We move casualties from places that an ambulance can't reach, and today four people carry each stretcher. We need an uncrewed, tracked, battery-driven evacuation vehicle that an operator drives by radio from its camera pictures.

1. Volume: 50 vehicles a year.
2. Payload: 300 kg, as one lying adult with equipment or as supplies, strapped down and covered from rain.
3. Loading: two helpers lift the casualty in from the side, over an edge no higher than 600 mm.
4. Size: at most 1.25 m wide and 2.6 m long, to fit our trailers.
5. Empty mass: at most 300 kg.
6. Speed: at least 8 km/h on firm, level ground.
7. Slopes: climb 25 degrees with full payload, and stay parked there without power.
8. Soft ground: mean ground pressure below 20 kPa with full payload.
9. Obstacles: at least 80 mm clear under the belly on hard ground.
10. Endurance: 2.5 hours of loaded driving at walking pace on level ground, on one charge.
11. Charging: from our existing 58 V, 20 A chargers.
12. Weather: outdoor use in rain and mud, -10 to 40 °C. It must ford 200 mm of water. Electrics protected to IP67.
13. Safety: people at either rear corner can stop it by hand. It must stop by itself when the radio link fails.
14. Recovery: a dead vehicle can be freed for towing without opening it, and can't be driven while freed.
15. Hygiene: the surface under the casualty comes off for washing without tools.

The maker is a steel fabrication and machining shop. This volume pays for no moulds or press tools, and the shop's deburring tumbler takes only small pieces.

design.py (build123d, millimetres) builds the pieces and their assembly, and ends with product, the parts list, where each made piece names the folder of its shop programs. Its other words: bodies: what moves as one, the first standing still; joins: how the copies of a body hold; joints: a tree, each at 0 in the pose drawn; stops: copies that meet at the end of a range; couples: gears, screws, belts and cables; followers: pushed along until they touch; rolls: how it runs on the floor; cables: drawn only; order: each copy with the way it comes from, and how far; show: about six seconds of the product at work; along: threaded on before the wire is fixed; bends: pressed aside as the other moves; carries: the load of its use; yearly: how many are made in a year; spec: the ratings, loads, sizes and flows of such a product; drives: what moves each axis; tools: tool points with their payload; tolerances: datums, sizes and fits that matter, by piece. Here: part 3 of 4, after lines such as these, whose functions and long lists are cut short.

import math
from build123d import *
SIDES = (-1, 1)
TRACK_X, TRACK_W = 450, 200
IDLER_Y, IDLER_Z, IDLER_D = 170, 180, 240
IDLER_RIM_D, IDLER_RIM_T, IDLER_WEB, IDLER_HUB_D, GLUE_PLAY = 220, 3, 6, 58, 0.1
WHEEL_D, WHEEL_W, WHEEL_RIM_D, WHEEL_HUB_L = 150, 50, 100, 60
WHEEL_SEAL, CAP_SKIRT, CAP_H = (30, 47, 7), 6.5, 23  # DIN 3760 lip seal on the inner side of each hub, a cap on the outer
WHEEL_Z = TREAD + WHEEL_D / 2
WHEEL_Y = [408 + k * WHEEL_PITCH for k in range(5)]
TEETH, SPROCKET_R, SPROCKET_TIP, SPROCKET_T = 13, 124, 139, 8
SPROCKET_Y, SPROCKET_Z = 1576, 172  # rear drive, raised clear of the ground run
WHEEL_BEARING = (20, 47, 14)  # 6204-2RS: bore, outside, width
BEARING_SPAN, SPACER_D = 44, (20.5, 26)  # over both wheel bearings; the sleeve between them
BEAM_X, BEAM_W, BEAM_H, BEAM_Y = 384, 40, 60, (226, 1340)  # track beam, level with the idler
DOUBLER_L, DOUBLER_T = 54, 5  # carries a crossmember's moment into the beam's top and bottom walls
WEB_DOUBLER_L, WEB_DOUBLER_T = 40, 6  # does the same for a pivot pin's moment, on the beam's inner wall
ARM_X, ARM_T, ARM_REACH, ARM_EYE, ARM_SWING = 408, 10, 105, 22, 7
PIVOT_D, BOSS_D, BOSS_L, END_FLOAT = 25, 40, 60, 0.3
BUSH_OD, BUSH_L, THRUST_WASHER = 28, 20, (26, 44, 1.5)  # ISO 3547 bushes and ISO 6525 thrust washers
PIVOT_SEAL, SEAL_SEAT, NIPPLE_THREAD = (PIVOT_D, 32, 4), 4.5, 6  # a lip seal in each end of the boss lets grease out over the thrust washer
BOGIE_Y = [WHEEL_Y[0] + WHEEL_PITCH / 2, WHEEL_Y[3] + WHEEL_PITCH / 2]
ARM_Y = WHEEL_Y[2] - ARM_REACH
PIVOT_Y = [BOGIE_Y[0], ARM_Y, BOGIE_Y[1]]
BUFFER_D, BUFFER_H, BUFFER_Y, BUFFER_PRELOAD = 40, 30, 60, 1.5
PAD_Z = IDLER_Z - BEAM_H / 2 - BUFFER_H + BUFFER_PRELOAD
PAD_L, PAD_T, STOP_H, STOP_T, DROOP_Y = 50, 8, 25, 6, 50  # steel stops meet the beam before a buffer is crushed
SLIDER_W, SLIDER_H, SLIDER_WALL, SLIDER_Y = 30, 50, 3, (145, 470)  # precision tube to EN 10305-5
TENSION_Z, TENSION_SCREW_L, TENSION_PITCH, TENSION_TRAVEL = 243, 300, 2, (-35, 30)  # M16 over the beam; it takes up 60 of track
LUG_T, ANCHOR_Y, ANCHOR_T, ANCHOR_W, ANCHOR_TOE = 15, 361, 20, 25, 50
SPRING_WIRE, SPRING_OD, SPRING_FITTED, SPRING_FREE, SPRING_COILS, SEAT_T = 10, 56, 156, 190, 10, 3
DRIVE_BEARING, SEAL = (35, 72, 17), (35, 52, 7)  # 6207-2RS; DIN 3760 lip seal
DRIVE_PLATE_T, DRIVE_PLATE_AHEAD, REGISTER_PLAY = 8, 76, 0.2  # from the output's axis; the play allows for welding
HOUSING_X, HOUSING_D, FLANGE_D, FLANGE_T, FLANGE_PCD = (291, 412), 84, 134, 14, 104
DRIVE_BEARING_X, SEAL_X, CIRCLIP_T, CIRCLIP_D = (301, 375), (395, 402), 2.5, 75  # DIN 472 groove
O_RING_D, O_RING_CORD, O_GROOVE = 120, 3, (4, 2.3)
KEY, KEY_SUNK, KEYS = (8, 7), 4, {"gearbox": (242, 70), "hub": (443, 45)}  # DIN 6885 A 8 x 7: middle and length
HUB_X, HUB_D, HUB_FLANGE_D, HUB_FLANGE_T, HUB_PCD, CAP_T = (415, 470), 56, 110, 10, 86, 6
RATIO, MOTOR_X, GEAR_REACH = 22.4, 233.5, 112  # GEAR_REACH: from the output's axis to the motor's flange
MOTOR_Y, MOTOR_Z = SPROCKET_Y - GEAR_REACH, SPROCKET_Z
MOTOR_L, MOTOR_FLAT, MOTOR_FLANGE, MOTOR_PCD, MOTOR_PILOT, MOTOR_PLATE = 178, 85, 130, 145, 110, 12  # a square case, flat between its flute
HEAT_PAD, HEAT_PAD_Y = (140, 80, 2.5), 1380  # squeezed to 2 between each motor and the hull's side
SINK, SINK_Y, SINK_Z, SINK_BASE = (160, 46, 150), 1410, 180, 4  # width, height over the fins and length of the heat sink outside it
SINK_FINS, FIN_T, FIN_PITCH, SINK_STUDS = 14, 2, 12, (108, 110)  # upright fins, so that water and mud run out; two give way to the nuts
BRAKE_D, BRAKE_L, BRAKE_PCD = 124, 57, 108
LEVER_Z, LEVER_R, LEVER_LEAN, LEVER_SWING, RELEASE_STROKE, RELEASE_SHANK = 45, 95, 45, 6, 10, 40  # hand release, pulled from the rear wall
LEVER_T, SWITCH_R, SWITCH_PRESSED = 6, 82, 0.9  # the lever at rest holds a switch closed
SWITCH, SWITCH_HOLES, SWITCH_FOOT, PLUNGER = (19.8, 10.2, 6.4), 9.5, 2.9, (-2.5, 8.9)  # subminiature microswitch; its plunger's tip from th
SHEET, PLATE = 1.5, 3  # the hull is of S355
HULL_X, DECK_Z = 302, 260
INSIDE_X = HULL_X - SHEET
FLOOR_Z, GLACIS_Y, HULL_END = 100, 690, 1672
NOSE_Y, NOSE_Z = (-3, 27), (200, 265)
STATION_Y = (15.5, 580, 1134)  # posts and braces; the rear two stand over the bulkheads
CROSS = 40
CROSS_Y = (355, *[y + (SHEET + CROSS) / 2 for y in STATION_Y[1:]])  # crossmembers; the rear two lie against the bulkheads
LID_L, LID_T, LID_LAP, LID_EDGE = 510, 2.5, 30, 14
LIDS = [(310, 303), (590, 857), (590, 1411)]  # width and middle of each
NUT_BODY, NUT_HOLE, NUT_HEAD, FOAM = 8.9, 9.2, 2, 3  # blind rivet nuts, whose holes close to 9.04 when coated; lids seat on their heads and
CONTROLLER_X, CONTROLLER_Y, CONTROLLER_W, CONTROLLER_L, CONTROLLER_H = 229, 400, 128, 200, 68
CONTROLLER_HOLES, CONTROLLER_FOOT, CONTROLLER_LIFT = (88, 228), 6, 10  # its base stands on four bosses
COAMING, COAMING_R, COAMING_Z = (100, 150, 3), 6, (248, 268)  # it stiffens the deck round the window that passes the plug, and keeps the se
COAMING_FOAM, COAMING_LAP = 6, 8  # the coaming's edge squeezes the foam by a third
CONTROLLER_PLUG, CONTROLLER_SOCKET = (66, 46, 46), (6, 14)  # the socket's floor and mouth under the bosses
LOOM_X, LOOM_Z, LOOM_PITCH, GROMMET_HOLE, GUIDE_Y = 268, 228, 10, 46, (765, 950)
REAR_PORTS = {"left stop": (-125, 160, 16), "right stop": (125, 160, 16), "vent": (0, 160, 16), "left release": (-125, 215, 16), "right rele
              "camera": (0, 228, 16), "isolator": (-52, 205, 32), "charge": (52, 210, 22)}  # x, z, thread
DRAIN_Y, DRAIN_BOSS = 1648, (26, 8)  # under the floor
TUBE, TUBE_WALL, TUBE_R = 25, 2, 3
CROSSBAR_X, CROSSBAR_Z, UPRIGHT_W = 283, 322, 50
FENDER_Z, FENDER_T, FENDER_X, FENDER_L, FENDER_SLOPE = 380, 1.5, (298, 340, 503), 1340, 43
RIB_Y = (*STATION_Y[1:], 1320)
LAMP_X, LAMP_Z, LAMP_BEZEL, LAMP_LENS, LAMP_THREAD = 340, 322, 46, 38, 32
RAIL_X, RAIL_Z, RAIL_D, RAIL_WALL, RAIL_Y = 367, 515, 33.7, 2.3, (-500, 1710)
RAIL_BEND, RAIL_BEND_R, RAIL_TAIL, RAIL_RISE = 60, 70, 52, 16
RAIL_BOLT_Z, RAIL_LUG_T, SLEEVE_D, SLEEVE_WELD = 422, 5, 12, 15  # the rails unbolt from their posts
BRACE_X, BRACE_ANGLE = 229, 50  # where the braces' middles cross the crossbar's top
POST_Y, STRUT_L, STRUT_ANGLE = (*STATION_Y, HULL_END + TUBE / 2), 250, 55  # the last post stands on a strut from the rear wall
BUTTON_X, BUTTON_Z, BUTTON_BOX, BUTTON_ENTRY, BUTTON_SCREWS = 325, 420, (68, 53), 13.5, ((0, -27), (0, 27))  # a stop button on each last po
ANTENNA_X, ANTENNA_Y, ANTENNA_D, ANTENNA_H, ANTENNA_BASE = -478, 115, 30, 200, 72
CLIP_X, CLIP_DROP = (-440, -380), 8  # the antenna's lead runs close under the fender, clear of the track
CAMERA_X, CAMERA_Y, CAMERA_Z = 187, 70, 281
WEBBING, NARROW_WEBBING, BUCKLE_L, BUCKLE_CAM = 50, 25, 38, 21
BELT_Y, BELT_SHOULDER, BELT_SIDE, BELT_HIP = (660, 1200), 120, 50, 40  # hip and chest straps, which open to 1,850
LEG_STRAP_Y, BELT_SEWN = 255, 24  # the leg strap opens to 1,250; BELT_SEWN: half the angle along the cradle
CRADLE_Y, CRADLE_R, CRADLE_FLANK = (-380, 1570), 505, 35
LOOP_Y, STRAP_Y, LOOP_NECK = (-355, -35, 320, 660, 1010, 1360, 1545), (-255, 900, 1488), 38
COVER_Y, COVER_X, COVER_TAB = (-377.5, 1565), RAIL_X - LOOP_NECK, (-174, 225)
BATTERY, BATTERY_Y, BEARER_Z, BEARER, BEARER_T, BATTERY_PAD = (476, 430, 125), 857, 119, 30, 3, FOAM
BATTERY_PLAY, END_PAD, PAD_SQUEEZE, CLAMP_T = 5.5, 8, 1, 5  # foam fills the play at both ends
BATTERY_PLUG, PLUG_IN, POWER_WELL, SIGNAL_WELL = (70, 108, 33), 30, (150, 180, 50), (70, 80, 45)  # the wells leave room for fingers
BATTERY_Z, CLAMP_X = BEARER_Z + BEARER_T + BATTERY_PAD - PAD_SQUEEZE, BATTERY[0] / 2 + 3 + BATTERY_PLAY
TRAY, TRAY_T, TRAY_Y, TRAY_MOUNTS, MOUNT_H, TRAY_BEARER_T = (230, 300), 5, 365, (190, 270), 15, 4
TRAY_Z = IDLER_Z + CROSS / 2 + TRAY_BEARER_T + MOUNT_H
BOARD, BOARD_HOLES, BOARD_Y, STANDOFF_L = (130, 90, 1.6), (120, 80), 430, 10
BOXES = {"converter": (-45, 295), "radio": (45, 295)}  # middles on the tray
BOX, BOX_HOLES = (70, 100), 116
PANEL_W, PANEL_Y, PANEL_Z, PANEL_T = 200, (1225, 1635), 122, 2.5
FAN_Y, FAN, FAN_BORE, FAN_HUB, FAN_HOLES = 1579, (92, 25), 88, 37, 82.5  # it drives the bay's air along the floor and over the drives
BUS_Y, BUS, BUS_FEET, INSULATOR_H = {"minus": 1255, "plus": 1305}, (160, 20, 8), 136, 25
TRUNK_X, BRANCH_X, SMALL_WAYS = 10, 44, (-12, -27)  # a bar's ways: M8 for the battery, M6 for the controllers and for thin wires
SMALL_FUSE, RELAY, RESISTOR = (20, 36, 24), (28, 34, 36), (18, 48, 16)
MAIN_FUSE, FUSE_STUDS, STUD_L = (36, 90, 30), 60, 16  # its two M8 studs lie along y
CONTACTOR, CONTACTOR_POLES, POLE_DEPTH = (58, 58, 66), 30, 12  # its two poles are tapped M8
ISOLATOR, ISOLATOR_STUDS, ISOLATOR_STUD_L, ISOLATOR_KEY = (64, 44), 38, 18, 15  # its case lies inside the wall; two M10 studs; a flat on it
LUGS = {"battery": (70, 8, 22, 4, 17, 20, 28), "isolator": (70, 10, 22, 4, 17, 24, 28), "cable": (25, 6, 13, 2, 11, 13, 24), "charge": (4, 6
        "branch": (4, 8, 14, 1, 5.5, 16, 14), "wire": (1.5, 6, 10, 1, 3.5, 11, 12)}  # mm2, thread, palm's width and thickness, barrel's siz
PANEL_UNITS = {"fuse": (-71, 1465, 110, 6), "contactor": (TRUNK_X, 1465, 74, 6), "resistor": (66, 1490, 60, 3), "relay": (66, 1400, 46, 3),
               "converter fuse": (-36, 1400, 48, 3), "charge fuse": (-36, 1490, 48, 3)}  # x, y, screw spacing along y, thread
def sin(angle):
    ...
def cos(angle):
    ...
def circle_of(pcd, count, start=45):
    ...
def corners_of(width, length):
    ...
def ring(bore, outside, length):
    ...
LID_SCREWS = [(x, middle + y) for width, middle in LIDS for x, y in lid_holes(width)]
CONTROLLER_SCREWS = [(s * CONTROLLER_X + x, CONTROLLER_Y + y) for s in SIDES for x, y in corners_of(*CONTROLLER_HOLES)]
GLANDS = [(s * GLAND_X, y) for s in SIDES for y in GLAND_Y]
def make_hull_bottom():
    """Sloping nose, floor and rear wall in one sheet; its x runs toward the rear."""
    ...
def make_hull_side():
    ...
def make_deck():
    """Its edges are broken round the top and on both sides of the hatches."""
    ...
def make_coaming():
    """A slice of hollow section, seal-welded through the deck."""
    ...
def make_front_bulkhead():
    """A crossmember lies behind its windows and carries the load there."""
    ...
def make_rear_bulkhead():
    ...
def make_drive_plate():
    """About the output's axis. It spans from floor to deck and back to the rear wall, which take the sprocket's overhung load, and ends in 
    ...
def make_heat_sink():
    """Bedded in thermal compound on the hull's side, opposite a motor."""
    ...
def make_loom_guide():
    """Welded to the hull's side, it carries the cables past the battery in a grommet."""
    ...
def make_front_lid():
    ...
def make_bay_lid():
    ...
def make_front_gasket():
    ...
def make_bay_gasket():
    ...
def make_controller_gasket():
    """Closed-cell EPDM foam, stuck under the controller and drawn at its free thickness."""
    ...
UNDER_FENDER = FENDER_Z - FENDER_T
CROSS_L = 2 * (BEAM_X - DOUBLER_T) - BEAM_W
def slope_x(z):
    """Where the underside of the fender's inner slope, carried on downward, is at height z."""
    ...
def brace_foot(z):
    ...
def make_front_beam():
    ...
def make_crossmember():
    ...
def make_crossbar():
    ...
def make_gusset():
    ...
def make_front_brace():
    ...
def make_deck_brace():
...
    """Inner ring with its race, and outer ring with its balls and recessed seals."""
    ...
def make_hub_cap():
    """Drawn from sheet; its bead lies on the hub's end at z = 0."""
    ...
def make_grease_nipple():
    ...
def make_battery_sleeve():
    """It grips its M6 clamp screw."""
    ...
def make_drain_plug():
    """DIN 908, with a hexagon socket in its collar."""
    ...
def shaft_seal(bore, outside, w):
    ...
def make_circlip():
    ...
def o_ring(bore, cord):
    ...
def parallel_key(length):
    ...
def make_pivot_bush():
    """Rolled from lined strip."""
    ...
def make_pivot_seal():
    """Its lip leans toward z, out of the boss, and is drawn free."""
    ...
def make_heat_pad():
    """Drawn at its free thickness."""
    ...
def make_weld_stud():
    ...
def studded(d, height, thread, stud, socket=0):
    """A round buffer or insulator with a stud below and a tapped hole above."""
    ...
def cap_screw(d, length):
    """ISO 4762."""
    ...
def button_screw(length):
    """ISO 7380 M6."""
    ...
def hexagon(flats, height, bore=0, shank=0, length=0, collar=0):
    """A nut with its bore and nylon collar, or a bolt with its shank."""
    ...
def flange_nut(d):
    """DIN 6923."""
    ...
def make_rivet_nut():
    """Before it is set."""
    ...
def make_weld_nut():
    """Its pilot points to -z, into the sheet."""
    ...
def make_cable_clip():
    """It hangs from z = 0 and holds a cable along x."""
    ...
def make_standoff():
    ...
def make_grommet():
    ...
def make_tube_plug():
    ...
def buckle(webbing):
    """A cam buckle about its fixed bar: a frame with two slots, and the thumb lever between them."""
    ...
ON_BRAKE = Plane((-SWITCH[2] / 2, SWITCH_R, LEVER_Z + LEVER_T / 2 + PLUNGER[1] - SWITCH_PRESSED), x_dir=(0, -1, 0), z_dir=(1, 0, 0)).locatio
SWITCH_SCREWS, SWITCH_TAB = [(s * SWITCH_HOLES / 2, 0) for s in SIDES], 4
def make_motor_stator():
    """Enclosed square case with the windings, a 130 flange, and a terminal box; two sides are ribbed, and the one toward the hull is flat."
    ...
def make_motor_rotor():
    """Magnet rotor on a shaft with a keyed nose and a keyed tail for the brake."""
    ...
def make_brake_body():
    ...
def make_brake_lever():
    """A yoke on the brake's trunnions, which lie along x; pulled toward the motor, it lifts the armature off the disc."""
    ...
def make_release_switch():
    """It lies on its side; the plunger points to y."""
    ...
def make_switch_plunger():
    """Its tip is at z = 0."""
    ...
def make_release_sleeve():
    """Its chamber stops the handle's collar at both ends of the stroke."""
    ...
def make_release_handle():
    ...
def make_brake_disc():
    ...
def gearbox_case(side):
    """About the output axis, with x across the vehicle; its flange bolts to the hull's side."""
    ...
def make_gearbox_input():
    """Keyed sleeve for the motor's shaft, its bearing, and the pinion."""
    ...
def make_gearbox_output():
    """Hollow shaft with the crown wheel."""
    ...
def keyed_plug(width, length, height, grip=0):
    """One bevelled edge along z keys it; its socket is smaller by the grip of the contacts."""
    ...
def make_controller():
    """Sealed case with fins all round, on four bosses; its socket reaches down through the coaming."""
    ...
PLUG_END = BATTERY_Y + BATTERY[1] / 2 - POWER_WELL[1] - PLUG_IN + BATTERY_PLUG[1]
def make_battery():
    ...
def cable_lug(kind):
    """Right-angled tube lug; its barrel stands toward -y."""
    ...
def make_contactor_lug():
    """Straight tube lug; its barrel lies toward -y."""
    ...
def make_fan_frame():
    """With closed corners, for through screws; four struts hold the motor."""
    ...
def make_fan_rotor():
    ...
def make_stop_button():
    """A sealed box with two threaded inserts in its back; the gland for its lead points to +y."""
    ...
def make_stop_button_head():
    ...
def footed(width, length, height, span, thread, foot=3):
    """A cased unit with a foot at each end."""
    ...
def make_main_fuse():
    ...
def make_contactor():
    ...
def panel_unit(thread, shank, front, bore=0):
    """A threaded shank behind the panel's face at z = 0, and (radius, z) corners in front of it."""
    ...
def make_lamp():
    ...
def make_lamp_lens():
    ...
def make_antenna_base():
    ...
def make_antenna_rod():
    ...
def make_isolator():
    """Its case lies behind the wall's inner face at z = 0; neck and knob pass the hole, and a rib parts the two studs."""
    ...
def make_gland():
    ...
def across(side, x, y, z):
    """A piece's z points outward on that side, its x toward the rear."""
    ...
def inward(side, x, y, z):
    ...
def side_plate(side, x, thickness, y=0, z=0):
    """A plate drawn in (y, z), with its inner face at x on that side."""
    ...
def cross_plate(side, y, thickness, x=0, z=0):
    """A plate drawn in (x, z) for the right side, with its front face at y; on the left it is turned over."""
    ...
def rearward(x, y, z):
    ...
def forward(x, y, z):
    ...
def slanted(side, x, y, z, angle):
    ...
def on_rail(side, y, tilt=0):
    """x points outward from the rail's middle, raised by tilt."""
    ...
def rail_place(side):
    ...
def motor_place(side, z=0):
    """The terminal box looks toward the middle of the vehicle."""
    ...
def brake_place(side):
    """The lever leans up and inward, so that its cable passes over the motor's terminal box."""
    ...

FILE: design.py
def sink_place(side):
    """The fins point outward."""
    return Pos(side * HULL_X, SINK_Y, SINK_Z) * Rot(0, 0, -side * 90)


def terminal(unit, end, lift=0):
    """The front (-1) or rear (1) terminal of the main fuse or the contactor; -y points away from the other one."""
    (x, y, *_), (height, pitch) = PANEL_UNITS[unit], {"fuse": (MAIN_FUSE[2], FUSE_STUDS), "contactor": (CONTACTOR[2], CONTACTOR_POLES)}[unit]
    return Pos(x, y + end * pitch / 2, PANEL_Z + height + lift) * Rot(0, 0, 90 + end * 90)


def on_strut(side, along):
    """The middle of a tail strut, so far from its foot."""
    return Vector(side * (RAIL_X - (STRUT_L - along) * cos(STRUT_ANGLE)), POST_Y[-1], FENDER_Z - (STRUT_L - along) * sin(STRUT_ANGLE))


def rear_port(name, depth=0):
    x, z, _ = REAR_PORTS[name]
    return rearward(x, HULL_END, z) if not depth else forward(x, HULL_END - depth, z)


def drive_place(side, x=0):
    return across(side, x, SPROCKET_Y, SPROCKET_Z)


def buckle_place(path):
    """In the eye at a strap's end."""
    eye, heading = eye_of(path)
    return Pos(eye.X, 0, eye.Y) * Rot(0, -heading, 0)


WHEELS = [(s, y, WHEEL_Z) for s in SIDES for y in WHEEL_Y] + [(s, IDLER_Y, IDLER_Z) for s in SIDES]
PIVOTS = [(s, y) for s in SIDES for y in PIVOT_Y]
BUFFERS = [(s, y) for s in SIDES for y in (BOGIE_Y[0] - BUFFER_Y, BOGIE_Y[0] + BUFFER_Y, ARM_Y + BUFFER_Y, BOGIE_Y[1] - BUFFER_Y, BOGIE_Y[1] + BUFFER_Y)]
BUMP_STOPS = [(s, y + way * (reach + STOP_T / 2), z) for s in SIDES for y, way, reach, z in (
    (BOGIE_Y[0], -1, STOP_Y, STOP_Z), (BOGIE_Y[0], 1, STOP_Y, STOP_Z), (ARM_Y, -1, DROOP_Y, IDLER_Z - BEAM_H / 2), (ARM_Y, 1, STOP_Y, STOP_Z), (BOGIE_Y[1], -1, STOP_Y, STOP_Z), (BOGIE_Y[1], 1, STOP_Y, STOP_Z))]
BOSSES = [across(s, ARM_X, y, IDLER_Z) * Rot(0, 0, s * 45 - 90) for s, y in PIVOTS]  # the nipples lean to the rear, where a grease gun reaches them
SMALL_PORTS = [name for name, (_, _, size) in REAR_PORTS.items() if size == 16]
BUTTON_Y, CLIP_ALONG = HULL_END + TUBE + PLATE, 100
GROMMETS = [(x, y) for y in STATION_Y[1:] for x in (-LOOM_X, 0, LOOM_X)] + [(s * LOOM_X, y) for s in SIDES for y in GUIDE_Y]
WELD_NUTS = [(s * CLAMP_X, y, BEARER_Z) for y in CLAMP_Y for s in SIDES] + [(x, y, PANEL_Z - PANEL_T) for x, y in PANEL_NUTS]
LID_Z = DECK_Z + NUT_HEAD
BUS_Z = PANEL_Z + INSULATOR_H
BUS_TOP = BUS_Z + BUS[2]
TRAY_TOP = TRAY_Z + TRAY_T
BOARD_Z = TRAY_TOP + STANDOFF_L
SPRING_Y = LUG_Y + LUG_T + SEAT_T
JAM_Y = SPRING_Y + SPRING_FITTED + SEAT_T
RAIL_END = Pos(0, RAIL_Y[1]) * Pos(RAIL_BEND_R, 0) * Rot(0, 0, -RAIL_BEND) * rearward(-RAIL_BEND_R, RAIL_TAIL, 0)
*BELTS, LEG_BELT = (Pos(0, y) * Rot(0, 0, 180) for y in (*BELT_Y, LEG_STRAP_Y))
TABS = [on_rail(s, y) for s in SIDES for y in STRAP_Y]
BUCKLES = [*[tab * buckle_place(BUCKLE_TAB_PATH) for tab in TABS], *[on_rail(s, LOOP_Y[2]) * buckle_place(LASHING_TAB_PATH) for s in SIDES],
           *[belt * buckle_place(CASUALTY_STRAP_PATH) for belt in BELTS], LEG_BELT * buckle_place(LEG_STRAP_PATH)]
LOOPS = [on_rail(s, y, CRADLE_FLANK) for s in SIDES for y in LOOP_Y]
LOOP_TABS = [loop * Rot(180, 0, 0) for loop in LOOPS]
TAB_NORMAL = normal_of(*COVER_TAB)
ON_COVER = Plane(Vector(*COVER_TAB, cover_height(*COVER_TAB)), x_dir=TAB_NORMAL.cross(Vector(1, 0, 0)), z_dir=TAB_NORMAL).location
COVER_BUCKLE = ON_COVER * buckle_place(COVER_TAB_PATH)
BUS_LUGS = {"battery": [(TRUNK_X, y) for y in BUS_Y.values()], "cable": [(s * BRANCH_X, y) for y in BUS_Y.values() for s in SIDES],
            "charge": [(SMALL_WAYS[0], BUS_Y["minus"])], "wire": [(SMALL_WAYS[1], BUS_Y["minus"]), (SMALL_WAYS[0], BUS_Y["plus"])]}
PALM, THIN_PALM = LUGS["battery"][3], LUGS["branch"][3]
ISOLATOR_LUGS = [rear_port("isolator", SHEET + ISOLATOR[1]) * Pos(s * ISOLATOR_STUDS / 2, 0) * Rot(0, 0, 135 - s * 45) for s in SIDES]  # one barrel above its stud, one beside
BRANCH_LUGS = [terminal(unit, 1, PALM) * Rot(0, 0, turn) for unit, turn in (("fuse", 180), ("contactor", 90))]  # on top of the heavy lugs, which lie on the terminals
TERMINAL_TOPS = {unit: [terminal(unit, -1, PALM), terminal(unit, 1, PALM + THIN_PALM)] for unit in ("fuse", "contactor")}
SWITCHES = [brake_place(s) * ON_BRAKE for s in SIDES]
PLUNGERS = [switch * rearward(PLUNGER[0], PLUNGER[1] - SWITCH_PRESSED, SWITCH[2] / 2) for switch in SWITCHES]
SINK_FIXINGS = [sink_place(s) * rearward(x, 0, z) for s in SIDES for x, z in corners_of(*SINK_STUDS)]

if __name__ == "__main__":
    wheel_inner, wheel_outer = bearing_rings(*WHEEL_BEARING)
    drive_inner, drive_outer = bearing_rings(*DRIVE_BEARING)
    lock_nut, thin_nut, washer = hexagon(24, 14.8, bore=16, collar=4.8), hexagon(24, 8, bore=16), ring(17, 30, 3)

    wheel_seats = [across(s, x, y, z) for s, y, z in WHEELS for x in (WHEEL_SEAT_X, WHEEL_SEAT_X + BEARING_SPAN - WHEEL_BEARING[2])]
    drive_seats = [drive_place(s, x) for s in SIDES for x in DRIVE_BEARING_X]
    flange_bolts = [drive_place(s, FLANGE_X + FLANGE_T) * Pos(at) for s in SIDES for at in circle_of(FLANGE_PCD, 4)]
    lamps = [forward(s * LAMP_X, 0, LAMP_Z) for s in SIDES]
    buttons = [rearward(s * BUTTON_X, BUTTON_Y, BUTTON_Z) for s in SIDES]
    boss_ends = [end for s, y in PIVOTS for end in (inward(s, ARM_X, y, IDLER_Z), across(s, ARM_X + BOSS_L, y, IDLER_Z))]
    releases = [rear_port("left release"), rear_port("right release")]

    def each(piece, places):
        return [place * piece for place in places]

    assembly = Compound(children=[
        Rot(0, 0, 90) * make_hull_bottom(),  # Hull bottom-1
        *each(make_hull_side(), [side_plate(s, INSIDE_X, SHEET) for s in SIDES]),  # Hull side
        Pos(0, 0, DECK_Z - SHEET) * make_deck(),  # Deck-1
        *each(make_coaming(), [Pos(s * CONTROLLER_X, CONTROLLER_Y, COAMING_Z[0]) for s in SIDES]),  # Coaming
        cross_plate(1, STATION_Y[1] - SHEET / 2, SHEET) * make_front_bulkhead(),  # Front bulkhead-1
        cross_plate(1, STATION_Y[2] - SHEET / 2, SHEET) * make_rear_bulkhead(),  # Rear bulkhead-1
        *each(make_drive_plate(), [side_plate(s, HULL_X, DRIVE_PLATE_T, SPROCKET_Y, SPROCKET_Z) for s in SIDES]),  # Drive plate
        *each(make_loom_guide(), [cross_plate(s, y - SHEET / 2, SHEET, LOOM_X, LOOM_Z) for s in SIDES for y in GUIDE_Y]),  # Loom guide
        across(1, -INSIDE_X, sum(NOSE_Y) / 2, sum(NOSE_Z) / 2) * make_front_beam(),  # Front beam-1
        *each(make_crossmember(), [across(1, -CROSS_L / 2, y, IDLER_Z) for y in CROSS_Y]),  # Crossmember
        across(1, -CROSSBAR_X, STATION_Y[0], CROSSBAR_Z - TUBE / 2) * make_crossbar(),  # Crossbar-1
        *each(make_gusset(), [slanted(s, slope_x(NOSE_Z[1]) + TUBE / 2 / sin(FENDER_SLOPE), STATION_Y[0], NOSE_Z[1], FENDER_SLOPE) for s in SIDES]),  # Gusset
        cross_plate(1, 0, PLATE, 0, NOSE_Z[1]) * make_centre_upright(),  # Centre upright-1
        *each(make_lamp_plate(), [cross_plate(s, 0, PLATE) for s in SIDES]),  # Lamp plate
        *each(make_fender_rib(), [cross_plate(s, y - PLATE / 2, PLATE) for s in SIDES for y in RIB_Y]),  # Fender rib
        make_left_fender(),  # Left fender-1
        make_right_fender(),  # Right fender-1
        *each(make_post(), [Pos(s * RAIL_X, y, FENDER_Z) for s in SIDES for y in POST_Y]),  # Post
        *each(make_post_sleeve(), [across(s, RAIL_X - TUBE / 2, y, RAIL_BOLT_Z) for s in SIDES for y in POST_Y]),  # Post sleeve
        *each(make_tail_strut(), [slanted(s, *on_strut(1, 0), STRUT_ANGLE) for s in SIDES]),  # Tail strut
        *each(make_button_bracket(), [cross_plate(s, BUTTON_Y - PLATE, PLATE, BUTTON_X, BUTTON_Z) for s in SIDES]),  # Button bracket
        Pos(0, DRAIN_Y, FLOOR_Z - DRAIN_BOSS[1]) * ring(16, *DRAIN_BOSS),  # Drain boss-1
        *each(make_cable_clip(), [Pos(x, ANTENNA_Y, UNDER_FENDER) for x in CLIP_X] + [forward(*on_strut(s, CLIP_ALONG) + (0, TUBE / 2, 0)) * Rot(0, 0, s * STRUT_ANGLE) for s in SIDES]),  # Cable clip
        *each(make_front_brace(), [slanted(s, BRACE_X, STATION_Y[0], CROSSBAR_Z, BRACE_ANGLE) for s in SIDES]),  # Front brace
        *each(make_deck_brace(), [slanted(s, brace_foot(DECK_Z), y, DECK_Z, BRACE_ANGLE) for s in SIDES for y in STATION_Y[1:]]),  # Deck brace
        cross_plate(1, CAMERA_Y, SHEET, CAMERA_X, DECK_Z) * make_camera_bracket(),  # Camera bracket-1
        *each(make_battery_bearer(), [Pos(0, y + s * BEARER_HOLE, BEARER_Z) * Rot(0, 0, 90 + s * 90) for s, y in zip(SIDES, CLAMP_Y)]),  # Battery bearer
        *each(make_tray_bearer(), [Pos(s * TRAY_MOUNTS[0] / 2, 0, IDLER_Z + CROSS / 2) for s in SIDES]),  # Tray bearer
        make_power_panel(),  # Power panel-1
        *each(make_weld_nut(), [Pos(at) * Rot(180, 0, 0) for at in WELD_NUTS]),  # Weld nut
        *each(make_beam_doubler(), [side_plate(s, BEAM_IN - DOUBLER_T, DOUBLER_T, y, IDLER_Z) for s in SIDES for y in CROSS_Y]),  # Beam doubler
        *each(make_crossmember_knee(), [cross_plate(s, CROSS_Y[2] - CROSS / 2 - PLATE, PLATE) for s in SIDES]),  # Crossmember knee
        *each(make_track_beam(), [rearward(s * BEAM_X, BEAM_Y[0], IDLER_Z) for s in SIDES]),  # Track beam
        *each(make_pivot_pin(), [across(s, BEAM_OUT, y, IDLER_Z) for s, y in PIVOTS]),  # Pivot pin
        *each(make_web_doubler(), [side_plate(s, BEAM_IN - WEB_DOUBLER_T, WEB_DOUBLER_T, y, IDLER_Z) for s, y in PIVOTS]),  # Web doubler
        *each(make_tension_anchor(), [side_plate(s, BEAM_X - ANCHOR_W / 2, ANCHOR_W, ANCHOR_Y, TENSION_Z) for s in SIDES]),  # Tension anchor
        *each(make_bogie_plate(), [side_plate(s, ARM_X, ARM_T, y, IDLER_Z) for s in SIDES for y in BOGIE_Y]),  # Bogie plate
        *each(make_arm_plate(), [side_plate(s, ARM_X, ARM_T, ARM_Y, IDLER_Z) for s in SIDES]),  # Arm plate
        *each(make_pivot_boss(), BOSSES),  # Pivot boss
        *each(make_buffer_pad(), [Pos(s * ARM_X, y, PAD_Z - PAD_T) * Rot(0, 0, 90 - s * 90) for s, y in BUFFERS]),  # Buffer pad
        *each(make_bump_stop(), [cross_plate(s, y - STOP_T / 2, STOP_T, ARM_X, z) for s, y, z in BUMP_STOPS]),  # Bump stop
        *each(make_wheel_axle(), [across(s, ARM_X + ARM_T, y, z) for s, y, z in WHEELS[:10]]),  # Wheel axle
        *each(studded(BUFFER_D, BUFFER_H, 8, 12), [Pos(s * BEAM_X, y, PAD_Z) for s, y in BUFFERS]),  # Rubber buffer
        *each(make_pivot_bush(), [end * Pos(0, 0, -SEAL_SEAT - BUSH_L) for end in boss_ends]),  # Pivot bush
        *each(make_pivot_seal(), [end * Pos(0, 0, -SEAL_SEAT) for end in boss_ends]),  # Pivot seal
        *each(ring(*THRUST_WASHER), boss_ends),  # Thrust washer
        *each(make_grease_nipple(), [boss * rearward(0, BOSS_D / 2, BOSS_L / 2) for boss in BOSSES]),  # Grease nipple
        *each(ring(17, 50, 3), [across(s, PIVOT_END, y, IDLER_Z) for s, y in PIVOTS]),  # Pivot washer
        *each(lock_nut, [across(s, PIVOT_END + 3, y, IDLER_Z) for s, y in PIVOTS]),  # Pivot nut
        *each(make_road_wheel(), [across(s, TRACK_X, y, z) for s, y, z in WHEELS[:10]]),  # Road wheel
        *each(make_wheel_tyre(), [across(s, TRACK_X, y, z) for s, y, z in WHEELS[:10]]),  # Wheel tyre
        *each(make_idler_hub(), [across(s, TRACK_X, y, z) for s, y, z in WHEELS[10:]]),  # Idler hub
        *each(make_idler_disc(), [across(s, TRACK_X - IDLER_WEB / 2, y, z) for s, y, z in WHEELS[10:]]),  # Idler disc
        *each(make_idler_rim(), [across(s, TRACK_X - WHEEL_W / 2, y, z) for s, y, z in WHEELS[10:]]),  # Idler rim
        *each(make_idler_tyre(), [across(s, TRACK_X - WHEEL_W / 2, y, z) for s, y, z in WHEELS[10:]]),  # Idler tyre
        *each(wheel_inner, wheel_seats),  # Wheel bearing inner
        *each(wheel_outer, wheel_seats),  # Wheel bearing outer
        *each(make_bearing_spacer(), [across(s, TRACK_X - SPACER_L / 2, y, z) for s, y, z in WHEELS]),  # Bearing spacer
        *each(washer, [across(s, WHEEL_SEAT_X + BEARING_SPAN, y, z) for s, y, z in WHEELS]),  # Axle washer
        *each(lock_nut, [across(s, WHEEL_SEAT_X + BEARING_SPAN + 3, y, z) for s, y, z in WHEELS]),  # Axle nut
        *each(shaft_seal(*WHEEL_SEAL), [across(s, WHEEL_SEAT_X - WHEEL_SEAL[2] - 0.5, y, z) for s, y, z in WHEELS]),  # Wheel seal
        *each(make_hub_cap(), [across(s, TRACK_X + WHEEL_HUB_L / 2, y, z) for s, y, z in WHEELS]),  # Hub cap
        *each(make_slider_liner(), [rearward(s * BEAM_X, BEAM_Y[0], IDLER_Z) for s in SIDES]),  # Slider liner
        *each(make_slider(), [rearward(s * BEAM_X, SLIDER_Y[0], IDLER_Z) for s in SIDES]),  # Slider
        *each(make_slider_lug(), [cross_plate(s, LUG_Y, LUG_T, BEAM_X, TENSION_Z) for s in SIDES]),  # Slider lug
        *each(make_idler_axle(), [across(s, BEAM_X + SLIDER_W / 2, IDLER_Y, IDLER_Z) for s in SIDES]),  # Idler axle
        *each(hexagon(24, 10, shank=16, length=TENSION_SCREW_L), [forward(s * BEAM_X, LUG_Y - 3, TENSION_Z) for s in SIDES]),  # Tension screw
        *each(washer, [forward(s * BEAM_X, LUG_Y, TENSION_Z) for s in SIDES]),  # Tension washer
        *each(make_spring_seat(), [place for s in SIDES for place in (rearward(s * BEAM_X, LUG_Y + LUG_T, TENSION_Z), forward(s * BEAM_X, JAM_Y, TENSION_Z))]),  # Spring seat
        *each(make_recoil_spring(), [rearward(s * BEAM_X, SPRING_Y, TENSION_Z) for s in SIDES]),  # Recoil spring
        *each(thin_nut, [rearward(s * BEAM_X, y, TENSION_Z) for s in SIDES for y in (JAM_Y, JAM_Y + 8)]),  # Jam nut
        *each(thin_nut, [rearward(s * BEAM_X, ANCHOR_Y + ANCHOR_T, TENSION_Z) for s in SIDES]),  # Tension lock nut
        *each(make_bearing_housing(), [drive_place(s) for s in SIDES]),  # Bearing housing
        *each(make_output_shaft(), [drive_place(s) for s in SIDES]),  # Output shaft
        *each(drive_inner, drive_seats),  # Drive bearing inner
        *each(drive_outer, drive_seats),  # Drive bearing outer
        *each(shaft_seal(*SEAL), [drive_place(s, x) for s in SIDES for x in SEAL_X]),  # Shaft seal
        *each(make_circlip(), [drive_place(s, CIRCLIP_X) for s in SIDES]),  # Circlip
        *each(o_ring(O_RING_D, O_RING_CORD), [drive_place(s, FLANGE_X + O_GROOVE[1] / 2) for s in SIDES]),  # Housing O-ring
        *each(parallel_key(KEYS["gearbox"][1]), [drive_place(s, KEYS["gearbox"][0]) for s in SIDES]),  # Gearbox key
        *each(parallel_key(KEYS["hub"][1]), [drive_place(s, KEYS["hub"][0]) for s in SIDES]),  # Key
        *each(ring(10.7, 16, 1.5), flange_bolts),  # Bonded seal
        *each(cap_screw(10, 40), [place * Pos(0, 0, 1.5) for place in flange_bolts]),  # Housing screw, thread lock
        *each(make_sprocket_hub(), [drive_place(s) for s in SIDES]),  # Sprocket hub
        *each(make_sprocket(), [drive_place(s, SPROCKET_X) for s in SIDES]),  # Sprocket
        *each(hexagon(16, 6.4, shank=10, length=20), [drive_place(s, SPROCKET_X + SPROCKET_T) * Pos(at) for s in SIDES for at in circle_of(HUB_PCD, 4)]),  # Sprocket bolt, thread lock
        *each(make_end_cap(), [drive_place(s, HUB_X[1]) for s in SIDES]),  # End cap
        *each(hexagon(18, 7.5, shank=12, length=30), [drive_place(s, HUB_X[1] + CAP_T) for s in SIDES]),  # End bolt, thread lock
        Pos(0, SPROCKET_Y, SPROCKET_Z) * gearbox_case(-1),  # Left gearbox case-1
        Pos(0, SPROCKET_Y, SPROCKET_Z) * gearbox_case(1),  # Right gearbox case-1
        *each(make_gearbox_input(), [motor_place(s) for s in SIDES]),  # Gearbox input
        *each(make_gearbox_output(), [drive_place(s) for s in SIDES]),  # Gearbox output
        *each(make_motor_stator(), [motor_place(s) for s in SIDES]),  # Motor stator
        *each(make_motor_rotor(), [motor_place(s) for s in SIDES]),  # Motor rotor
        *each(cap_screw(8, 25), [motor_place(s, MOTOR_PLATE) * Pos(at) for s in SIDES for at in circle_of(MOTOR_PCD, 4)]),  # Motor screw, thread lock
        *each(make_brake_body(), [brake_place(s) for s in SIDES]),  # Brake body
        *each(make_brake_lever(), [brake_place(s) * Pos(0, 0, LEVER_Z) for s in SIDES]),  # Brake lever
        *each(make_brake_disc(), [motor_place(s, MOTOR_L) for s in SIDES]),  # Brake disc
        *each(cap_screw(6, 70), [motor_place(s, MOTOR_L + BRAKE_L) * Pos(at) for s in SIDES for at in circle_of(BRAKE_PCD, 4, 0)]),  # Brake screw, thread lock
        *each(make_release_switch(), SWITCHES),  # Release switch
        *each(make_switch_plunger(), PLUNGERS),  # Switch plunger
        *each(cap_screw(2, 10), [switch * Pos(x, y, SWITCH[2]) for switch in SWITCHES for x, y in SWITCH_SCREWS]),  # Switch screw, thread lock
        *each(make_heat_pad(), [inward(s, INSIDE_X, HEAT_PAD_Y, MOTOR_Z) for s in SIDES]),  # Heat pad
        *each(make_weld_stud(), SINK_FIXINGS),  # Weld stud
        *each(make_heat_sink(), [sink_place(s) for s in SIDES]),  # Heat sink
        *each(flange_nut(6), [stud * Pos(0, 0, SINK_BASE) for stud in SINK_FIXINGS]),  # Heat sink nut
        *each(make_track(), [across(1, s * TRACK_X, 0, 0) for s in SIDES]),  # Track
        *each(make_rivet_nut(), [Pos(x, y, DECK_Z) for x, y in LID_SCREWS + CONTROLLER_SCREWS] + [Pos(0, STATION_Y[0], CROSSBAR_Z)]),  # Rivet nut
        Pos(0, LIDS[0][1], DECK_Z) * make_front_gasket(),  # Front gasket-1
        *each(make_bay_gasket(), [Pos(0, y, DECK_Z) for _, y in LIDS[1:]]),  # Bay gasket
        Pos(0, LIDS[0][1], LID_Z) * make_front_lid(),  # Front lid-1
        *each(make_bay_lid(), [Pos(0, y, LID_Z) for _, y in LIDS[1:]]),  # Bay lid
        *each(button_screw(16), [Pos(x, y, LID_Z + LID_T) for x, y in LID_SCREWS]),  # Lid screw, thread lock
        *each(make_controller_gasket(), [Pos(s * CONTROLLER_X, CONTROLLER_Y, LID_Z + CONTROLLER_LIFT - COAMING_FOAM) for s in SIDES]),  # Controller gasket
        *each(make_controller(), [Pos(s * CONTROLLER_X, CONTROLLER_Y, LID_Z) for s in SIDES]),  # Motor controller
        *each(keyed_plug(*CONTROLLER_PLUG), [Pos(s * CONTROLLER_X, CONTROLLER_Y, LID_Z - CONTROLLER_SOCKET[0] - CONTROLLER_PLUG[2]) for s in SIDES]),  # Controller plug
        *each(button_screw(30), [Pos(x, y, LID_Z + CONTROLLER_LIFT + CONTROLLER_FOOT) for x, y in CONTROLLER_SCREWS]),  # Controller screw, thread lock
        *each(make_battery_pad(), [Pos(0, y, BEARER_Z + BEARER_T) for y in CLAMP_Y]),  # Battery pad
        *each(make_battery_end_pad(), [Pos(0, BATTERY_Y + s * (BATTERY[1] / 2 + BATTERY_PLAY), BEARER_Z + BEARER - CLAMP_INSET - 2) * Rot(s * 90, 0, 0) for s in SIDES]),  # Battery end pad
        *each(make_battery_sleeve(), [Pos(s * CLAMP_X, y, BEARER_Z + BEARER_T) for y in CLAMP_Y for s in SIDES]),  # Battery sleeve
        Pos(0, BATTERY_Y, BATTERY_Z) * make_battery(),  # Battery-1
        forward(0, PLUG_END, LOOM_Z) * keyed_plug(BATTERY_PLUG[0], BATTERY_PLUG[2], BATTERY_PLUG[1]),  # Battery plug-1
        *each(make_battery_clamp(), [Pos(0, y, BATTERY_Z + BATTERY[2]) for y in CLAMP_Y]),  # Battery clamp
        *each(cap_screw(6, 140), [Pos(s * CLAMP_X, y, BATTERY_Z + BATTERY[2] + CLAMP_T) for y in CLAMP_Y for s in SIDES]),  # Clamp screw, thread lock
        *each(make_grommet(), [rearward(x, y - SHEET / 2, LOOM_Z) for x, y in GROMMETS]),  # Grommet
        *each(studded(15, MOUNT_H, 4, 10, 6), [Pos(x, y, TRAY_Z - MOUNT_H) for x, y in MOUNTS_AT]),  # Tray mount
        Pos(0, 0, TRAY_Z) * make_control_tray(),  # Control tray-1
        *each(make_standoff(), [Pos(x, y, TRAY_TOP) for x, y in STANDOFFS]),  # Standoff
        Pos(0, BOARD_Y, BOARD_Z) * make_control_board(),  # Control board-1
        *each(cap_screw(3, 6), [Pos(x, y, BOARD_Z + BOARD[2]) for x, y in STANDOFFS]),  # Board screw, thread lock
        Pos(*BOXES["converter"], TRAY_TOP) * footed(*BOX, 30, BOX_HOLES, 4),  # Converter-1
        Pos(*BOXES["radio"], TRAY_TOP) * footed(*BOX, 22, BOX_HOLES, 4),  # Radio-1
        *each(cap_screw(4, 10), [Pos(x, y, TRAY_TOP) for x, y in MOUNTS_AT] + [Pos(x, y, TRAY_TOP + 3) for x, y in BOX_SCREWS]),  # Tray screw, thread lock
        Pos(*PANEL_UNITS["fuse"][:2], PANEL_Z) * make_main_fuse(),  # Main fuse-1
        Pos(*PANEL_UNITS["contactor"][:2], PANEL_Z) * make_contactor(),  # Contactor-1
        Pos(*PANEL_UNITS["resistor"][:2], PANEL_Z) * footed(*RESISTOR, *PANEL_UNITS["resistor"][2:]),  # Precharge resistor-1
        Pos(*PANEL_UNITS["relay"][:2], PANEL_Z) * footed(*RELAY, *PANEL_UNITS["relay"][2:]),  # Precharge relay-1
        Pos(*PANEL_UNITS["converter fuse"][:2], PANEL_Z) * footed(*SMALL_FUSE, *PANEL_UNITS["converter fuse"][2:]),  # Converter fuse-1
        Pos(*PANEL_UNITS["charge fuse"][:2], PANEL_Z) * footed(*SMALL_FUSE, *PANEL_UNITS["charge fuse"][2:]),  # Charge fuse-1
        *each(cap_screw(3, 6), [Pos(x, y, PANEL_Z + 3) for x, y in PANEL_TAPS]),  # Holder screw, thread lock
        *each(studded(20, INSULATOR_H, 6, 10, 10), [Pos(x, y, PANEL_Z) for x, y in BUS_FEET_AT]),  # Insulator
        *each(make_bus_bar(), [Pos(0, y, BUS_Z) for y in BUS_Y.values()]),  # Bus bar
        *each(cable_lug("battery"), [Pos(x, y, BUS_TOP) for x, y in BUS_LUGS["battery"]] + [terminal("fuse", s) for s in SIDES]),  # Battery lug
        *each(cable_lug("cable"), [Pos(x, y, BUS_TOP) for x, y in BUS_LUGS["cable"]]),  # Cable lug
        Pos(*BUS_LUGS["charge"][0], BUS_TOP) * cable_lug("charge"),  # Charge lug-1
        *each(cable_lug("wire"), [Pos(x, y, BUS_TOP) for x, y in BUS_LUGS["wire"]]),  # Wire lug
        *each(make_contactor_lug(), [terminal("contactor", s) for s in SIDES]),  # Contactor lug
        *each(cable_lug("branch"), BRANCH_LUGS),  # Branch lug
        *each(flange_nut(8), TERMINAL_TOPS["fuse"]),  # Terminal nut
        *each(cable_lug("isolator"), ISOLATOR_LUGS),  # Isolator lug
        *each(flange_nut(10), [lug * Pos(0, 0, PALM) for lug in ISOLATOR_LUGS]),  # Isolator lug nut
        *each(button_screw(16), [Pos(x, y, PANEL_Z + 5) for x, y in PANEL_SCREWS["fuse"] + PANEL_SCREWS["contactor"]] + [Pos(x, y, BUS_TOP) for x, y in BUS_FEET_AT]),  # Panel screw, thread lock
        *each(button_screw(12), [Pos(x, y, BUS_TOP + LUGS[kind][3]) for kind in ("cable", "charge", "wire") for x, y in BUS_LUGS[kind]]),  # Lug screw, thread lock
        *each(cap_screw(8, 12), [Pos(x, y, BUS_TOP + PALM) for x, y in BUS_LUGS["battery"]] + TERMINAL_TOPS["contactor"]),  # Battery lug screw, thread lock
        Pos(0, FAN_Y, PANEL_Z) * make_fan_frame(),  # Fan frame-1
        Pos(0, FAN_Y, PANEL_Z) * make_fan_rotor(),  # Fan rotor-1
        *each(cap_screw(4, 30), [Pos(x, y, PANEL_Z + FAN[1]) for x, y in FAN_SCREWS]),  # Fan screw, thread lock

        rear_port("isolator") * Pos(0, 0, -SHEET) * make_isolator(),  # Isolator-1
        rear_port("charge") * panel_unit(22, 28, [(16, 0), (16, 4), (13, 4), (13, 20)]),  # Charge socket-1
        *each(make_stop_button(), buttons),  # Stop button
        *each(make_stop_button_head(), buttons),  # Stop button head
        *each(cap_screw(4, 10), [forward(s * BUTTON_X + x, BUTTON_Y - PLATE, BUTTON_Z + z) for s in SIDES for x, z in BUTTON_SCREWS]),  # Button screw, thread lock
        *each(make_release_sleeve(), releases),  # Release sleeve
        *each(make_release_handle(), releases),  # Release handle
        *each(panel_unit(16, 18, [(12, 0), (12, 22), (9, 26)]), [forward(CAMERA_X, CAMERA_Y, CAMERA_Z), rear_port("camera")]),  # Camera
        rear_port("vent") * panel_unit(16, 10, [(11, 0), (11, 7), (9, 9)]),  # Vent-1
        Pos(0, DRAIN_Y, FLOOR_Z - DRAIN_BOSS[1]) * Rot(180, 0, 0) * make_drain_plug(),  # Drain plug-1
        *each(make_gland(), [Pos(x, y, DECK_Z) for x, y in GLANDS] + [rear_port("left stop"), rear_port("right stop")]),  # Cable gland
        *each(make_lamp(), lamps),  # Lamp
        *each(make_lamp_lens(), lamps),  # Lamp lens
        Pos(ANTENNA_X, ANTENNA_Y, FENDER_Z) * make_antenna_base(),  # Antenna base-1
        Pos(ANTENNA_X, ANTENNA_Y, FENDER_Z + ANTENNA_BASE) * make_antenna_rod(),  # Antenna rod-1
        *each(hexagon(20, 5, bore=16), [Pos(x, y, DECK_Z - SHEET - 5) for x, y in GLANDS] + [rearward(CAMERA_X, CAMERA_Y + SHEET, CAMERA_Z), Pos(ANTENNA_X, ANTENNA_Y, UNDER_FENDER - 5), *[rear_port(name, SHEET) for name in SMALL_PORTS]]),  # Small panel nut
        rear_port("charge", SHEET) * hexagon(27, 6, bore=22),  # Middle panel nut-1
        *each(hexagon(38, 6, bore=32), [rearward(s * LAMP_X, PLATE, LAMP_Z) for s in SIDES] + [rear_port("isolator")]),  # Large panel nut
        *each(make_rail(), [rail_place(s) for s in SIDES]),  # Rail
        *each(make_rail_lug(), [across(s, RAIL_X + TUBE / 2, y, RAIL_BOLT_Z) * Rot(0, 0, 90 - s * 90) for s in SIDES for y in POST_Y]),  # Rail lug
        *each(make_tube_plug(), [rail_place(s) * end for s in SIDES for end in (forward(0, RAIL_Y[0], 0), RAIL_END)]),  # Tube plug
        *each(hexagon(13, 5.3, shank=8, length=40), [across(s, RAIL_X + TUBE / 2 + RAIL_LUG_T, y, RAIL_BOLT_Z) for s in SIDES for y in POST_Y]),  # Rail bolt
        *each(hexagon(13, 6.8, bore=8, collar=2.4), [inward(s, RAIL_X - TUBE / 2, y, RAIL_BOLT_Z) for s in SIDES for y in POST_Y]),  # Rail nut
        Pos(0, sum(CRADLE_Y) / 2) * make_cradle(),  # Cradle-1
        *each(make_rail_loop(), LOOPS),  # Rail loop
        *each(make_loop_tab(), LOOP_TABS),  # Loop tab
        *each(buckle(WEBBING), [tab * buckle_place(LOOP_TAB_PATH) for tab in LOOP_TABS]),  # Loop buckle
        *each(make_lashing_tab(), [on_rail(s, LOOP_Y[2]) for s in SIDES]),  # Lashing tab
        *each(make_casualty_strap(), BELTS),  # Casualty strap
        LEG_BELT * make_leg_strap(),  # Leg strap-1
        make_supply_bundle(),  # Supply bundle-1
        make_cover(),  # Cover-1
        *each(make_cover_strap(), TABS),  # Cover strap
        *each(make_buckle_tab(), TABS),  # Buckle tab
        *each(buckle(WEBBING), BUCKLES),  # Strap buckle
        ON_COVER * make_cover_tab(),  # Cover tab-1
        COVER_BUCKLE * buckle(NARROW_WEBBING),  # Cover buckle-1
        Rot(0, 0, 90) * make_nose_strap(),  # Nose strap-1
        Pos(0, STATION_Y[0], CROSSBAR_Z + NUT_HEAD) * ring(6.4, 18, 1.6),  # Strap washer-1
        Pos(0, STATION_Y[0], CROSSBAR_Z + NUT_HEAD + 1.6) * button_screw(16),  # Strap screw, thread lock-1
    ])


# ---------------------------------------------------------------- pieces

STEEL, STRONG, SHEET_ALU = "mild steel S235", "structural steel S355", "aluminium 5052-H32"
BLACK, FENDER_GREY, RAIL_GREY, ZINC, STAINLESS = "#1d1c22 paint", "#857a78 paint", "#a9a5ab paint", "zinc steel", "stainless steel"
MADE = {
    **dict.fromkeys(["Front beam", "Crossbar", "Gusset", "Lamp plate", "Fender rib", "Post", "Front brace", "Deck brace", "Battery bearer", "Tray bearer", "Power panel", "Tension anchor",
                     "Post sleeve", "Idler rim", "Buffer pad", "Button bracket", "Coaming"], (STEEL, BLACK)),
    **dict.fromkeys(["Hull bottom", "Hull side", "Deck", "Front bulkhead", "Rear bulkhead", "Loom guide", "Camera bracket"], (STRONG, BLACK)),
    **dict.fromkeys(["Crossmember", "Drive plate", "Rail lug", "Track beam", "Pivot pin", "Bogie plate", "Arm plate", "Pivot boss", "Wheel axle", "Idler hub", "Idler disc",
                     "Beam doubler", "Web doubler", "Crossmember knee", "Bump stop", "Tail strut"], (STRONG, BLACK)),
    **dict.fromkeys(["Slider", "Slider lug", "Idler axle"], (STRONG, ZINC)), "Slider liner": ("PA12", "#2b2b2e plastic"),
    **dict.fromkeys(["Left fender", "Right fender"], (STEEL, FENDER_GREY)),
    "Centre upright": (STEEL, "#45414f paint"), "Rail": (STRONG, RAIL_GREY),
    **dict.fromkeys(["Spring seat", "Bearing spacer"], ("free-cutting steel 11SMnPb30", ZINC)),
    "End cap": (STEEL, ZINC), "Battery clamp": ("aluminium 6061-T6", "aluminium"), "Heat sink": ("aluminium 6063-T6", "black anodised aluminium"),
    "Recoil spring": ("spring steel", "black paint"), "Idler tyre": ("rubber NR", "#a39a94 rubber"),
    "Bearing housing": ("aluminium 6061-T6", "aluminium"), "Output shaft": ("alloy steel 42CrMo4", "zinc flake steel"),
    "Sprocket hub": ("steel C45", ZINC), "Sprocket": ("wear steel 450 HB", "#55555a paint"),
    **dict.fromkeys(["Front gasket", "Bay gasket", "Controller gasket", "Battery pad", "Battery end pad"], ("foam", "black rubber")),  # closed-cell EPDM
    **dict.fromkeys(["Front lid", "Bay lid"], (SHEET_ALU, "#b9a9a0 paint")), "Control tray": (SHEET_ALU, "aluminium"),
    "Bus bar": ("copper", "copper"), "Control board": ("FR4", "green plastic"),
    "Cradle": ("fabric", "#262228 fabric"), "Nose strap": ("fabric", "#45414f fabric"),
    **dict.fromkeys(["Rail loop", "Loop tab", "Cover strap", "Casualty strap", "Leg strap", "Lashing tab", "Buckle tab", "Cover tab"], ("fabric", "#201d24 fabric")),
}


def thread(male, d, pitch, start, end):
    start, end = [[0, 0, at] if isinstance(at, (int, float)) else list(at) for at in (start, end)]
    return {"male": male, "d": d, "pitch": pitch, "from": start, "to": end}


def bought(name, material, finish, grams, *threads):
    return {"bought": name, "material": material, "finish": finish, "grams": grams, **({"threads": list(threads)} if threads else {})}


def terminal_threads(pitch, height, reach):
    """Studs stand up from the top, and tapped poles reach down."""
    return [thread(reach > 0, 8, 1.25, (0, y, height), (0, y, height + reach)) for y in (pitch / 2, -pitch / 2)]


def gearbox_threads(side):
    return [thread(False, 10, 1.5, (side * INSIDE_X, y, z), (side * (INSIDE_X - 19), y, z)) for y, z in circle_of(FLANGE_PCD, 4)] + [
        thread(False, 8, 1.25, (side * MOTOR_X + x, -GEAR_REACH, z), (side * MOTOR_X + x, 15 - GEAR_REACH, z)) for x, z in circle_of(MOTOR_PCD, 4)]


GEARBOX = "bevel-helical gearbox 22.4:1, 300 N m, hollow shaft 30"
MOTOR = "brushless motor 48 V, 9.1 N m rated, 13 N m peak, 4800 rpm, with Hall encoder and thermistor"
BRAKE = "spring-applied brake 11 N m, 24 V 30 W, 5000 rpm, with hand release"
MICROSWITCH = "sealed subminiature microswitch 20 x 10 x 6.4 with leads, 2 A 30 V"
RELEASE = "sealed pull cable with twist-lock T-handle, stroke 10, M16"
ROLLER = "rubber-tyred roller 150 x 50 on a cast aluminium centre, hub 60 long, bored 47 N7"
FAN_UNIT = "axial fan 92 x 92 x 25 with closed corners, 24 V 3 W, 87 m3/h, to 85 C"
LINED_STRIP = "mild steel strip with sintered bronze and acetal lining, for grease"
DRIVE_BALLS = "ball bearing 6207-2RS, 35 x 72 x 17"
LAMP, ANTENNA = "sealed LED lamp 24 V 5 W, M32", "rod antenna 200 x 30 with folding base and N socket"
STOP = "emergency stop button in a sealed box 68 x 68 x 53, 40 mm head, twist release, 2 NC, IP67"
BOUGHT = {
    "Track": bought("rubber track 200 x 60 x 60 links, with steel cords and core bars", "rubber", "#19171a rubber", 16500),
    "Road wheel": bought(ROLLER, "aluminium", "aluminium", 400), "Wheel tyre": bought(ROLLER, "rubber NR", "black rubber", 560),
    "Wheel seal": bought("rotary shaft seal 30 x 47 x 7, type AS, nbr", "rubber NBR", "black rubber", 11), "Hub cap": bought("press-in hub cap 47", "steel", ZINC, 40),
    "Pivot seal": bought("single-lip grease seal 25 x 32 x 4, nbr", "rubber NBR", "black rubber", 2), "Grease nipple": bought("grease nipple M6, DIN 71412 A, straight", "steel", ZINC, 3, thread(True, NIPPLE_THREAD, 1, 0, -5.5)),
    "Wheel bearing inner": {"bought": "BEARING 6204"}, "Wheel bearing outer": {"bought": "BEARING 6204"},
    "Drive bearing inner": bought(DRIVE_BALLS, "steel", "steel", 95), "Drive bearing outer": bought(DRIVE_BALLS, "steel", "steel", 195),
    "Shaft seal": bought("rotary shaft seal 35 x 52 x 7, type AS, nbr", "rubber NBR", "black rubber", 12),
    "Circlip": {**bought("internal circlip DIN 472 72 x 2.5", "spring steel", "blackened steel", 18), "flexible": True},
    "Housing O-ring": {"bought": "ORING 120x3"}, "Key": bought("parallel key DIN 6885 A 8 x 7 x 45", "steel C45", "steel", 19),
    "Gearbox key": bought("parallel key DIN 6885 A 8 x 7 x 70", "steel C45", "steel", 30),
    "Bonded seal": bought("bonded seal washer M10", "steel", ZINC, 1),
    "Pivot bush": bought("wrapped composite bush 25 x 28 x 20", LINED_STRIP, "tin-plated steel", 18),
    "Thrust washer": bought("composite thrust washer 26 x 44 x 1.5", LINED_STRIP, "tin-plated steel", 11),
    "Pivot washer": bought("large washer ISO 7093 M16, 17 x 50 x 3", "steel", ZINC, 41),
    "Strap washer": bought("large washer ISO 7093 M6, 6.4 x 18 x 1.6", "steel", "blackened steel", 3),
    "Rubber buffer": bought("rubber buffer 40 x 30, stud M8 x 12 with locking patch", "rubber NR", "black rubber", 65, thread(True, 8, 1.25, 0, -12)),
    "Tray mount": bought("rubber buffer mount 15 x 15 M4, stud 10 mm and tapped hole", "rubber NR", "black rubber", 7, thread(True, 4, 0.7, 0, -10), thread(False, 4, 0.7, MOUNT_H, MOUNT_H - 6)),
    **{name: {"bought": size, "finish": STAINLESS if size.startswith("ISO7380") else "black zinc flake steel"} for name, size in {
        "Pivot nut": "ISO7040 M16", "Axle nut": "ISO7040 M16", "Axle washer": "ISO7089 M16", "Tension washer": "ISO7089 M16", "Tension screw": "ISO4017 M16x300",
        "Jam nut": "ISO4035 M16", "Tension lock nut": "ISO4035 M16", "Housing screw, thread lock": "ISO4762 M10x40", "Sprocket bolt, thread lock": "ISO4017 M10x20",
        "End bolt, thread lock": "ISO4017 M12x30", "Motor screw, thread lock": "ISO4762 M8x25", "Brake screw, thread lock": "ISO4762 M6x70", "Lid screw, thread lock": "ISO7380 M6x16",
        "Controller screw, thread lock": "ISO7380 M6x30", "Clamp screw, thread lock": "ISO4762 M6x140", "Board screw, thread lock": "ISO4762 M3x6", "Tray screw, thread lock": "ISO4762 M4x10",
        "Panel screw, thread lock": "ISO7380 M6x16", "Lug screw, thread lock": "ISO7380 M6x12", "Holder screw, thread lock": "ISO4762 M3x6",
        "Battery lug screw, thread lock": "ISO4762 M8x12", "Fan screw, thread lock": "ISO4762 M4x30", "Button screw, thread lock": "ISO4762 M4x10",
        "Switch screw, thread lock": "ISO4762 M2x10", "Rail bolt": "ISO4017 M8x40", "Rail nut": "ISO7040 M8", "Strap screw, thread lock": "ISO7380 M6x16"}.items()},
    "Cable gland": {"bought": "GLAND M16"},
    # A gearbox weighs 10 kg; its case counts with the middle shaft and its two wheels, the bearings and the oil
    "Left gearbox case": bought(GEARBOX, "aluminium", "#7d8590 paint", 7200, *gearbox_threads(-1)),
    "Right gearbox case": bought(GEARBOX, "aluminium", "#7d8590 paint", 7200, *gearbox_threads(1)),
    "Gearbox input": bought(GEARBOX, "steel", "steel", 800), "Gearbox output": bought(GEARBOX, "steel", "steel", 2000),
    "Motor stator": bought(MOTOR, "aluminium", "black paint", 5600, *[thread(False, 6, 1, (x, y, MOTOR_L), (x, y, MOTOR_L - 16)) for x, y in circle_of(BRAKE_PCD, 4, 0)]),
    "Motor rotor": bought(MOTOR, "steel", "steel", 2400),
    "Brake body": bought(BRAKE, "steel", ZINC, 2420, *[thread(False, 2, 0.4, *[(ON_BRAKE * Pos(x, y, z)).position for z in (0, -SWITCH_TAB)]) for x, y in SWITCH_SCREWS]),
    "Brake disc": bought(BRAKE, "steel", "blackened steel", 250), "Brake lever": bought(BRAKE, "steel", ZINC, 80),
    "Release switch": bought(MICROSWITCH, "PBT-GF30", "black plastic", 4), "Switch plunger": bought(MICROSWITCH, "PBT-GF30", "red plastic", 0.02),
    "Heat pad": bought("self-adhesive thermal gap pad 140 x 80 x 2.5, 3 W/m K", "silicone", "grey rubber", 85),
    "Weld stud": bought("weld stud M6 x 12, ISO 13918 PT, steel 4.8", "steel", "copper plated steel", 2.3, thread(True, 6, 1, 2, 12)),
    **{name: bought(f"serrated flange nut M{d}, DIN 6923", "steel", ZINC, grams, thread(False, d, pitch, 0, d))
       for name, d, pitch, grams in (("Heat sink nut", 6, 1, 3.5), ("Terminal nut", 8, 1.25, 8), ("Isolator lug nut", 10, 1.5, 12))},
    "Release sleeve": bought(RELEASE, "stainless steel 304", STAINLESS, 60, thread(True, 16, 1.5, 0, -16)), "Release handle": bought(RELEASE, "stainless steel 304", "red plastic", 35),
    "Fan frame": bought(FAN_UNIT, "PBT-GF30", "black plastic", 60), "Fan rotor": bought(FAN_UNIT, "PBT-GF30", "black plastic", 34),
    "Rivet nut": bought("blind rivet nut M6, flat head with seal, closed end, sheet 0.5-3, steel", "steel", ZINC, 5, thread(False, 6, 1, -5, -14.5)),
    "Weld nut": bought("hexagon weld nut DIN 929 M6", "steel", BLACK, 3, thread(False, 6, 1, -0.8, 5)),
    "Cable clip": bought("weld-on cable clip for 5 mm cable", "steel", BLACK, 4),
    "Motor controller": bought("sealed brushless motor controller 48 V, 100 A, 150 A peak, CAN, 24 V logic supply, with heat sink fins", "aluminium", "#4a4850 paint", 1700),
    "Battery": bought("LiFePO4 battery pack 51.2 V 80 Ah, 300 A, with BMS protection, thermistors and cell heater", "aluminium", "#27456b paint", 31300),
    "Battery plug": bought("keyed battery plug with latch, 2 poles, 350 A, for 70 mm2", "PC", "red plastic", 330),
    "Battery sleeve": bought("rubber spacer sleeve 5.5 x 20 x 75", "rubber EPDM", "black rubber", 25),
    "Controller plug": bought("keyed hybrid plug with latch, 5 poles 150 A for 25 mm2 and 11 signal poles", "PBT-GF30", "black plastic", 150),
    "Grommet": bought("rubber grommet, hole 46, bore 40, sheet 1.5", "rubber EPDM", "black rubber", 5),
    "Standoff": bought("hexagon standoff M3 x 10, male and female", "brass", "brass", 2, thread(True, 3, 0.5, 0, -6), thread(False, 3, 0.5, STANDOFF_L, STANDOFF_L - 7)),
    "Converter": bought("DC-DC converter 48 V to 24 V 150 W", "aluminium", "aluminium", 380),
    "Radio": bought("radio modem 24 V 8 W for commands and two cameras, with antenna socket", "aluminium", "dark grey paint", 220),
    "Main fuse": bought("fuse holder with ANL fuse 300 A 80 V", "PBT-GF30", "black plastic", 180, *terminal_threads(FUSE_STUDS, MAIN_FUSE[2], STUD_L)),
    "Converter fuse": bought("fuse holder with blade fuse 10 A 80 V", "PA6", "black plastic", 18),
    "Charge fuse": bought("fuse holder with blade fuse 25 A 80 V", "PA6", "black plastic", 18),
    "Contactor": bought("sealed DC contactor 300 A, coil 24 V 2 W, to 85 C", "PBT-GF30", "grey plastic", 430, *terminal_threads(CONTACTOR_POLES, CONTACTOR[2], -POLE_DEPTH)),
    "Precharge relay": bought("sealed DC relay 10 A 80 V, coil 24 V 1.8 W, to 85 C", "PBT-GF30", "black plastic", 45),
    "Precharge resistor": bought("aluminium-cased resistor 47 ohm 25 W", "aluminium", "gold", 25),
    "Insulator": bought("bus bar insulator 20 x 25, M6", "bakelite", "red plastic", 22, thread(True, 6, 1, 0, -10), thread(False, 6, 1, INSULATOR_H, INSULATOR_H - 10)),
    **{f"{kind.title()} lug": bought(f"right-angled cable lug M{LUGS[kind][1]}, {LUGS[kind][0]} mm2", "copper", "tin", grams)
       for kind, grams in (("battery", 45), ("isolator", 46), ("cable", 14), ("charge", 3), ("branch", 3), ("wire", 2))},
    "Contactor lug": bought("straight cable lug M8, 70 mm2", "copper", "tin", 40),
    "Isolator": bought("battery isolator switch 300 A with two M10 studs, rear mounting, sealed neck M32, IP67", "PA6-GF30", "red plastic", 290, thread(True, 32, 1.5, 0, 14),
                       *[thread(True, 10, 1.5, (s * ISOLATOR_STUDS / 2, 0, -ISOLATOR[1]), (s * ISOLATOR_STUDS / 2, 0, -ISOLATOR[1] - ISOLATOR_STUD_L)) for s in SIDES]),
    "Charge socket": bought("keyed charge socket 58 V 20 A with cap, M22, IP67", "PA6", "black plastic", 40, thread(True, 22, 1.5, 0, -14)),
    "Stop button": bought(STOP, "PA6", "yellow plastic", 140, *[thread(False, 4, 0.7, (x, y, 0), (x, y, 9)) for x, y in BUTTON_SCREWS]), "Stop button head": bought(STOP, "PA6", "red plastic", 14),
    "Camera": bought("sealed bullet camera 12 V 1 W, M16", "aluminium", "#14182a paint", 35, thread(True, 16, 1.5, 0, -14)),
    "Vent": bought("membrane vent plug M16 x 1.5, IP68", "PA6", "black plastic", 5, thread(True, 16, 1.5, 0, -10)),
    "Drain plug": bought("screw plug DIN 908 M16 x 1.5 with seal", "steel", ZINC, 24, thread(True, 16, 1.5, 0, -12)),
    "Drain boss": bought("weld-on boss M16 x 1.5, 26 x 8", "steel", BLACK, 22, thread(False, 16, 1.5, 0, DRAIN_BOSS[1])),
    "Lamp": bought(LAMP, "aluminium", "#3a3840 paint", 60, thread(True, LAMP_THREAD, 1.5, 0, -20)), "Lamp lens": bought(LAMP, "PC", "white plastic", 8),
    "Antenna base": bought(ANTENNA, "PA6", "#26232b plastic", 110, thread(True, 16, 1.5, 0, -12)), "Antenna rod": bought(ANTENNA, "ASA", "#76727c plastic", 70),
    "Small panel nut": bought("panel nut M16 x 1.5", "brass", "nickel", 6, thread(False, 16, 1.5, 0, 5)),
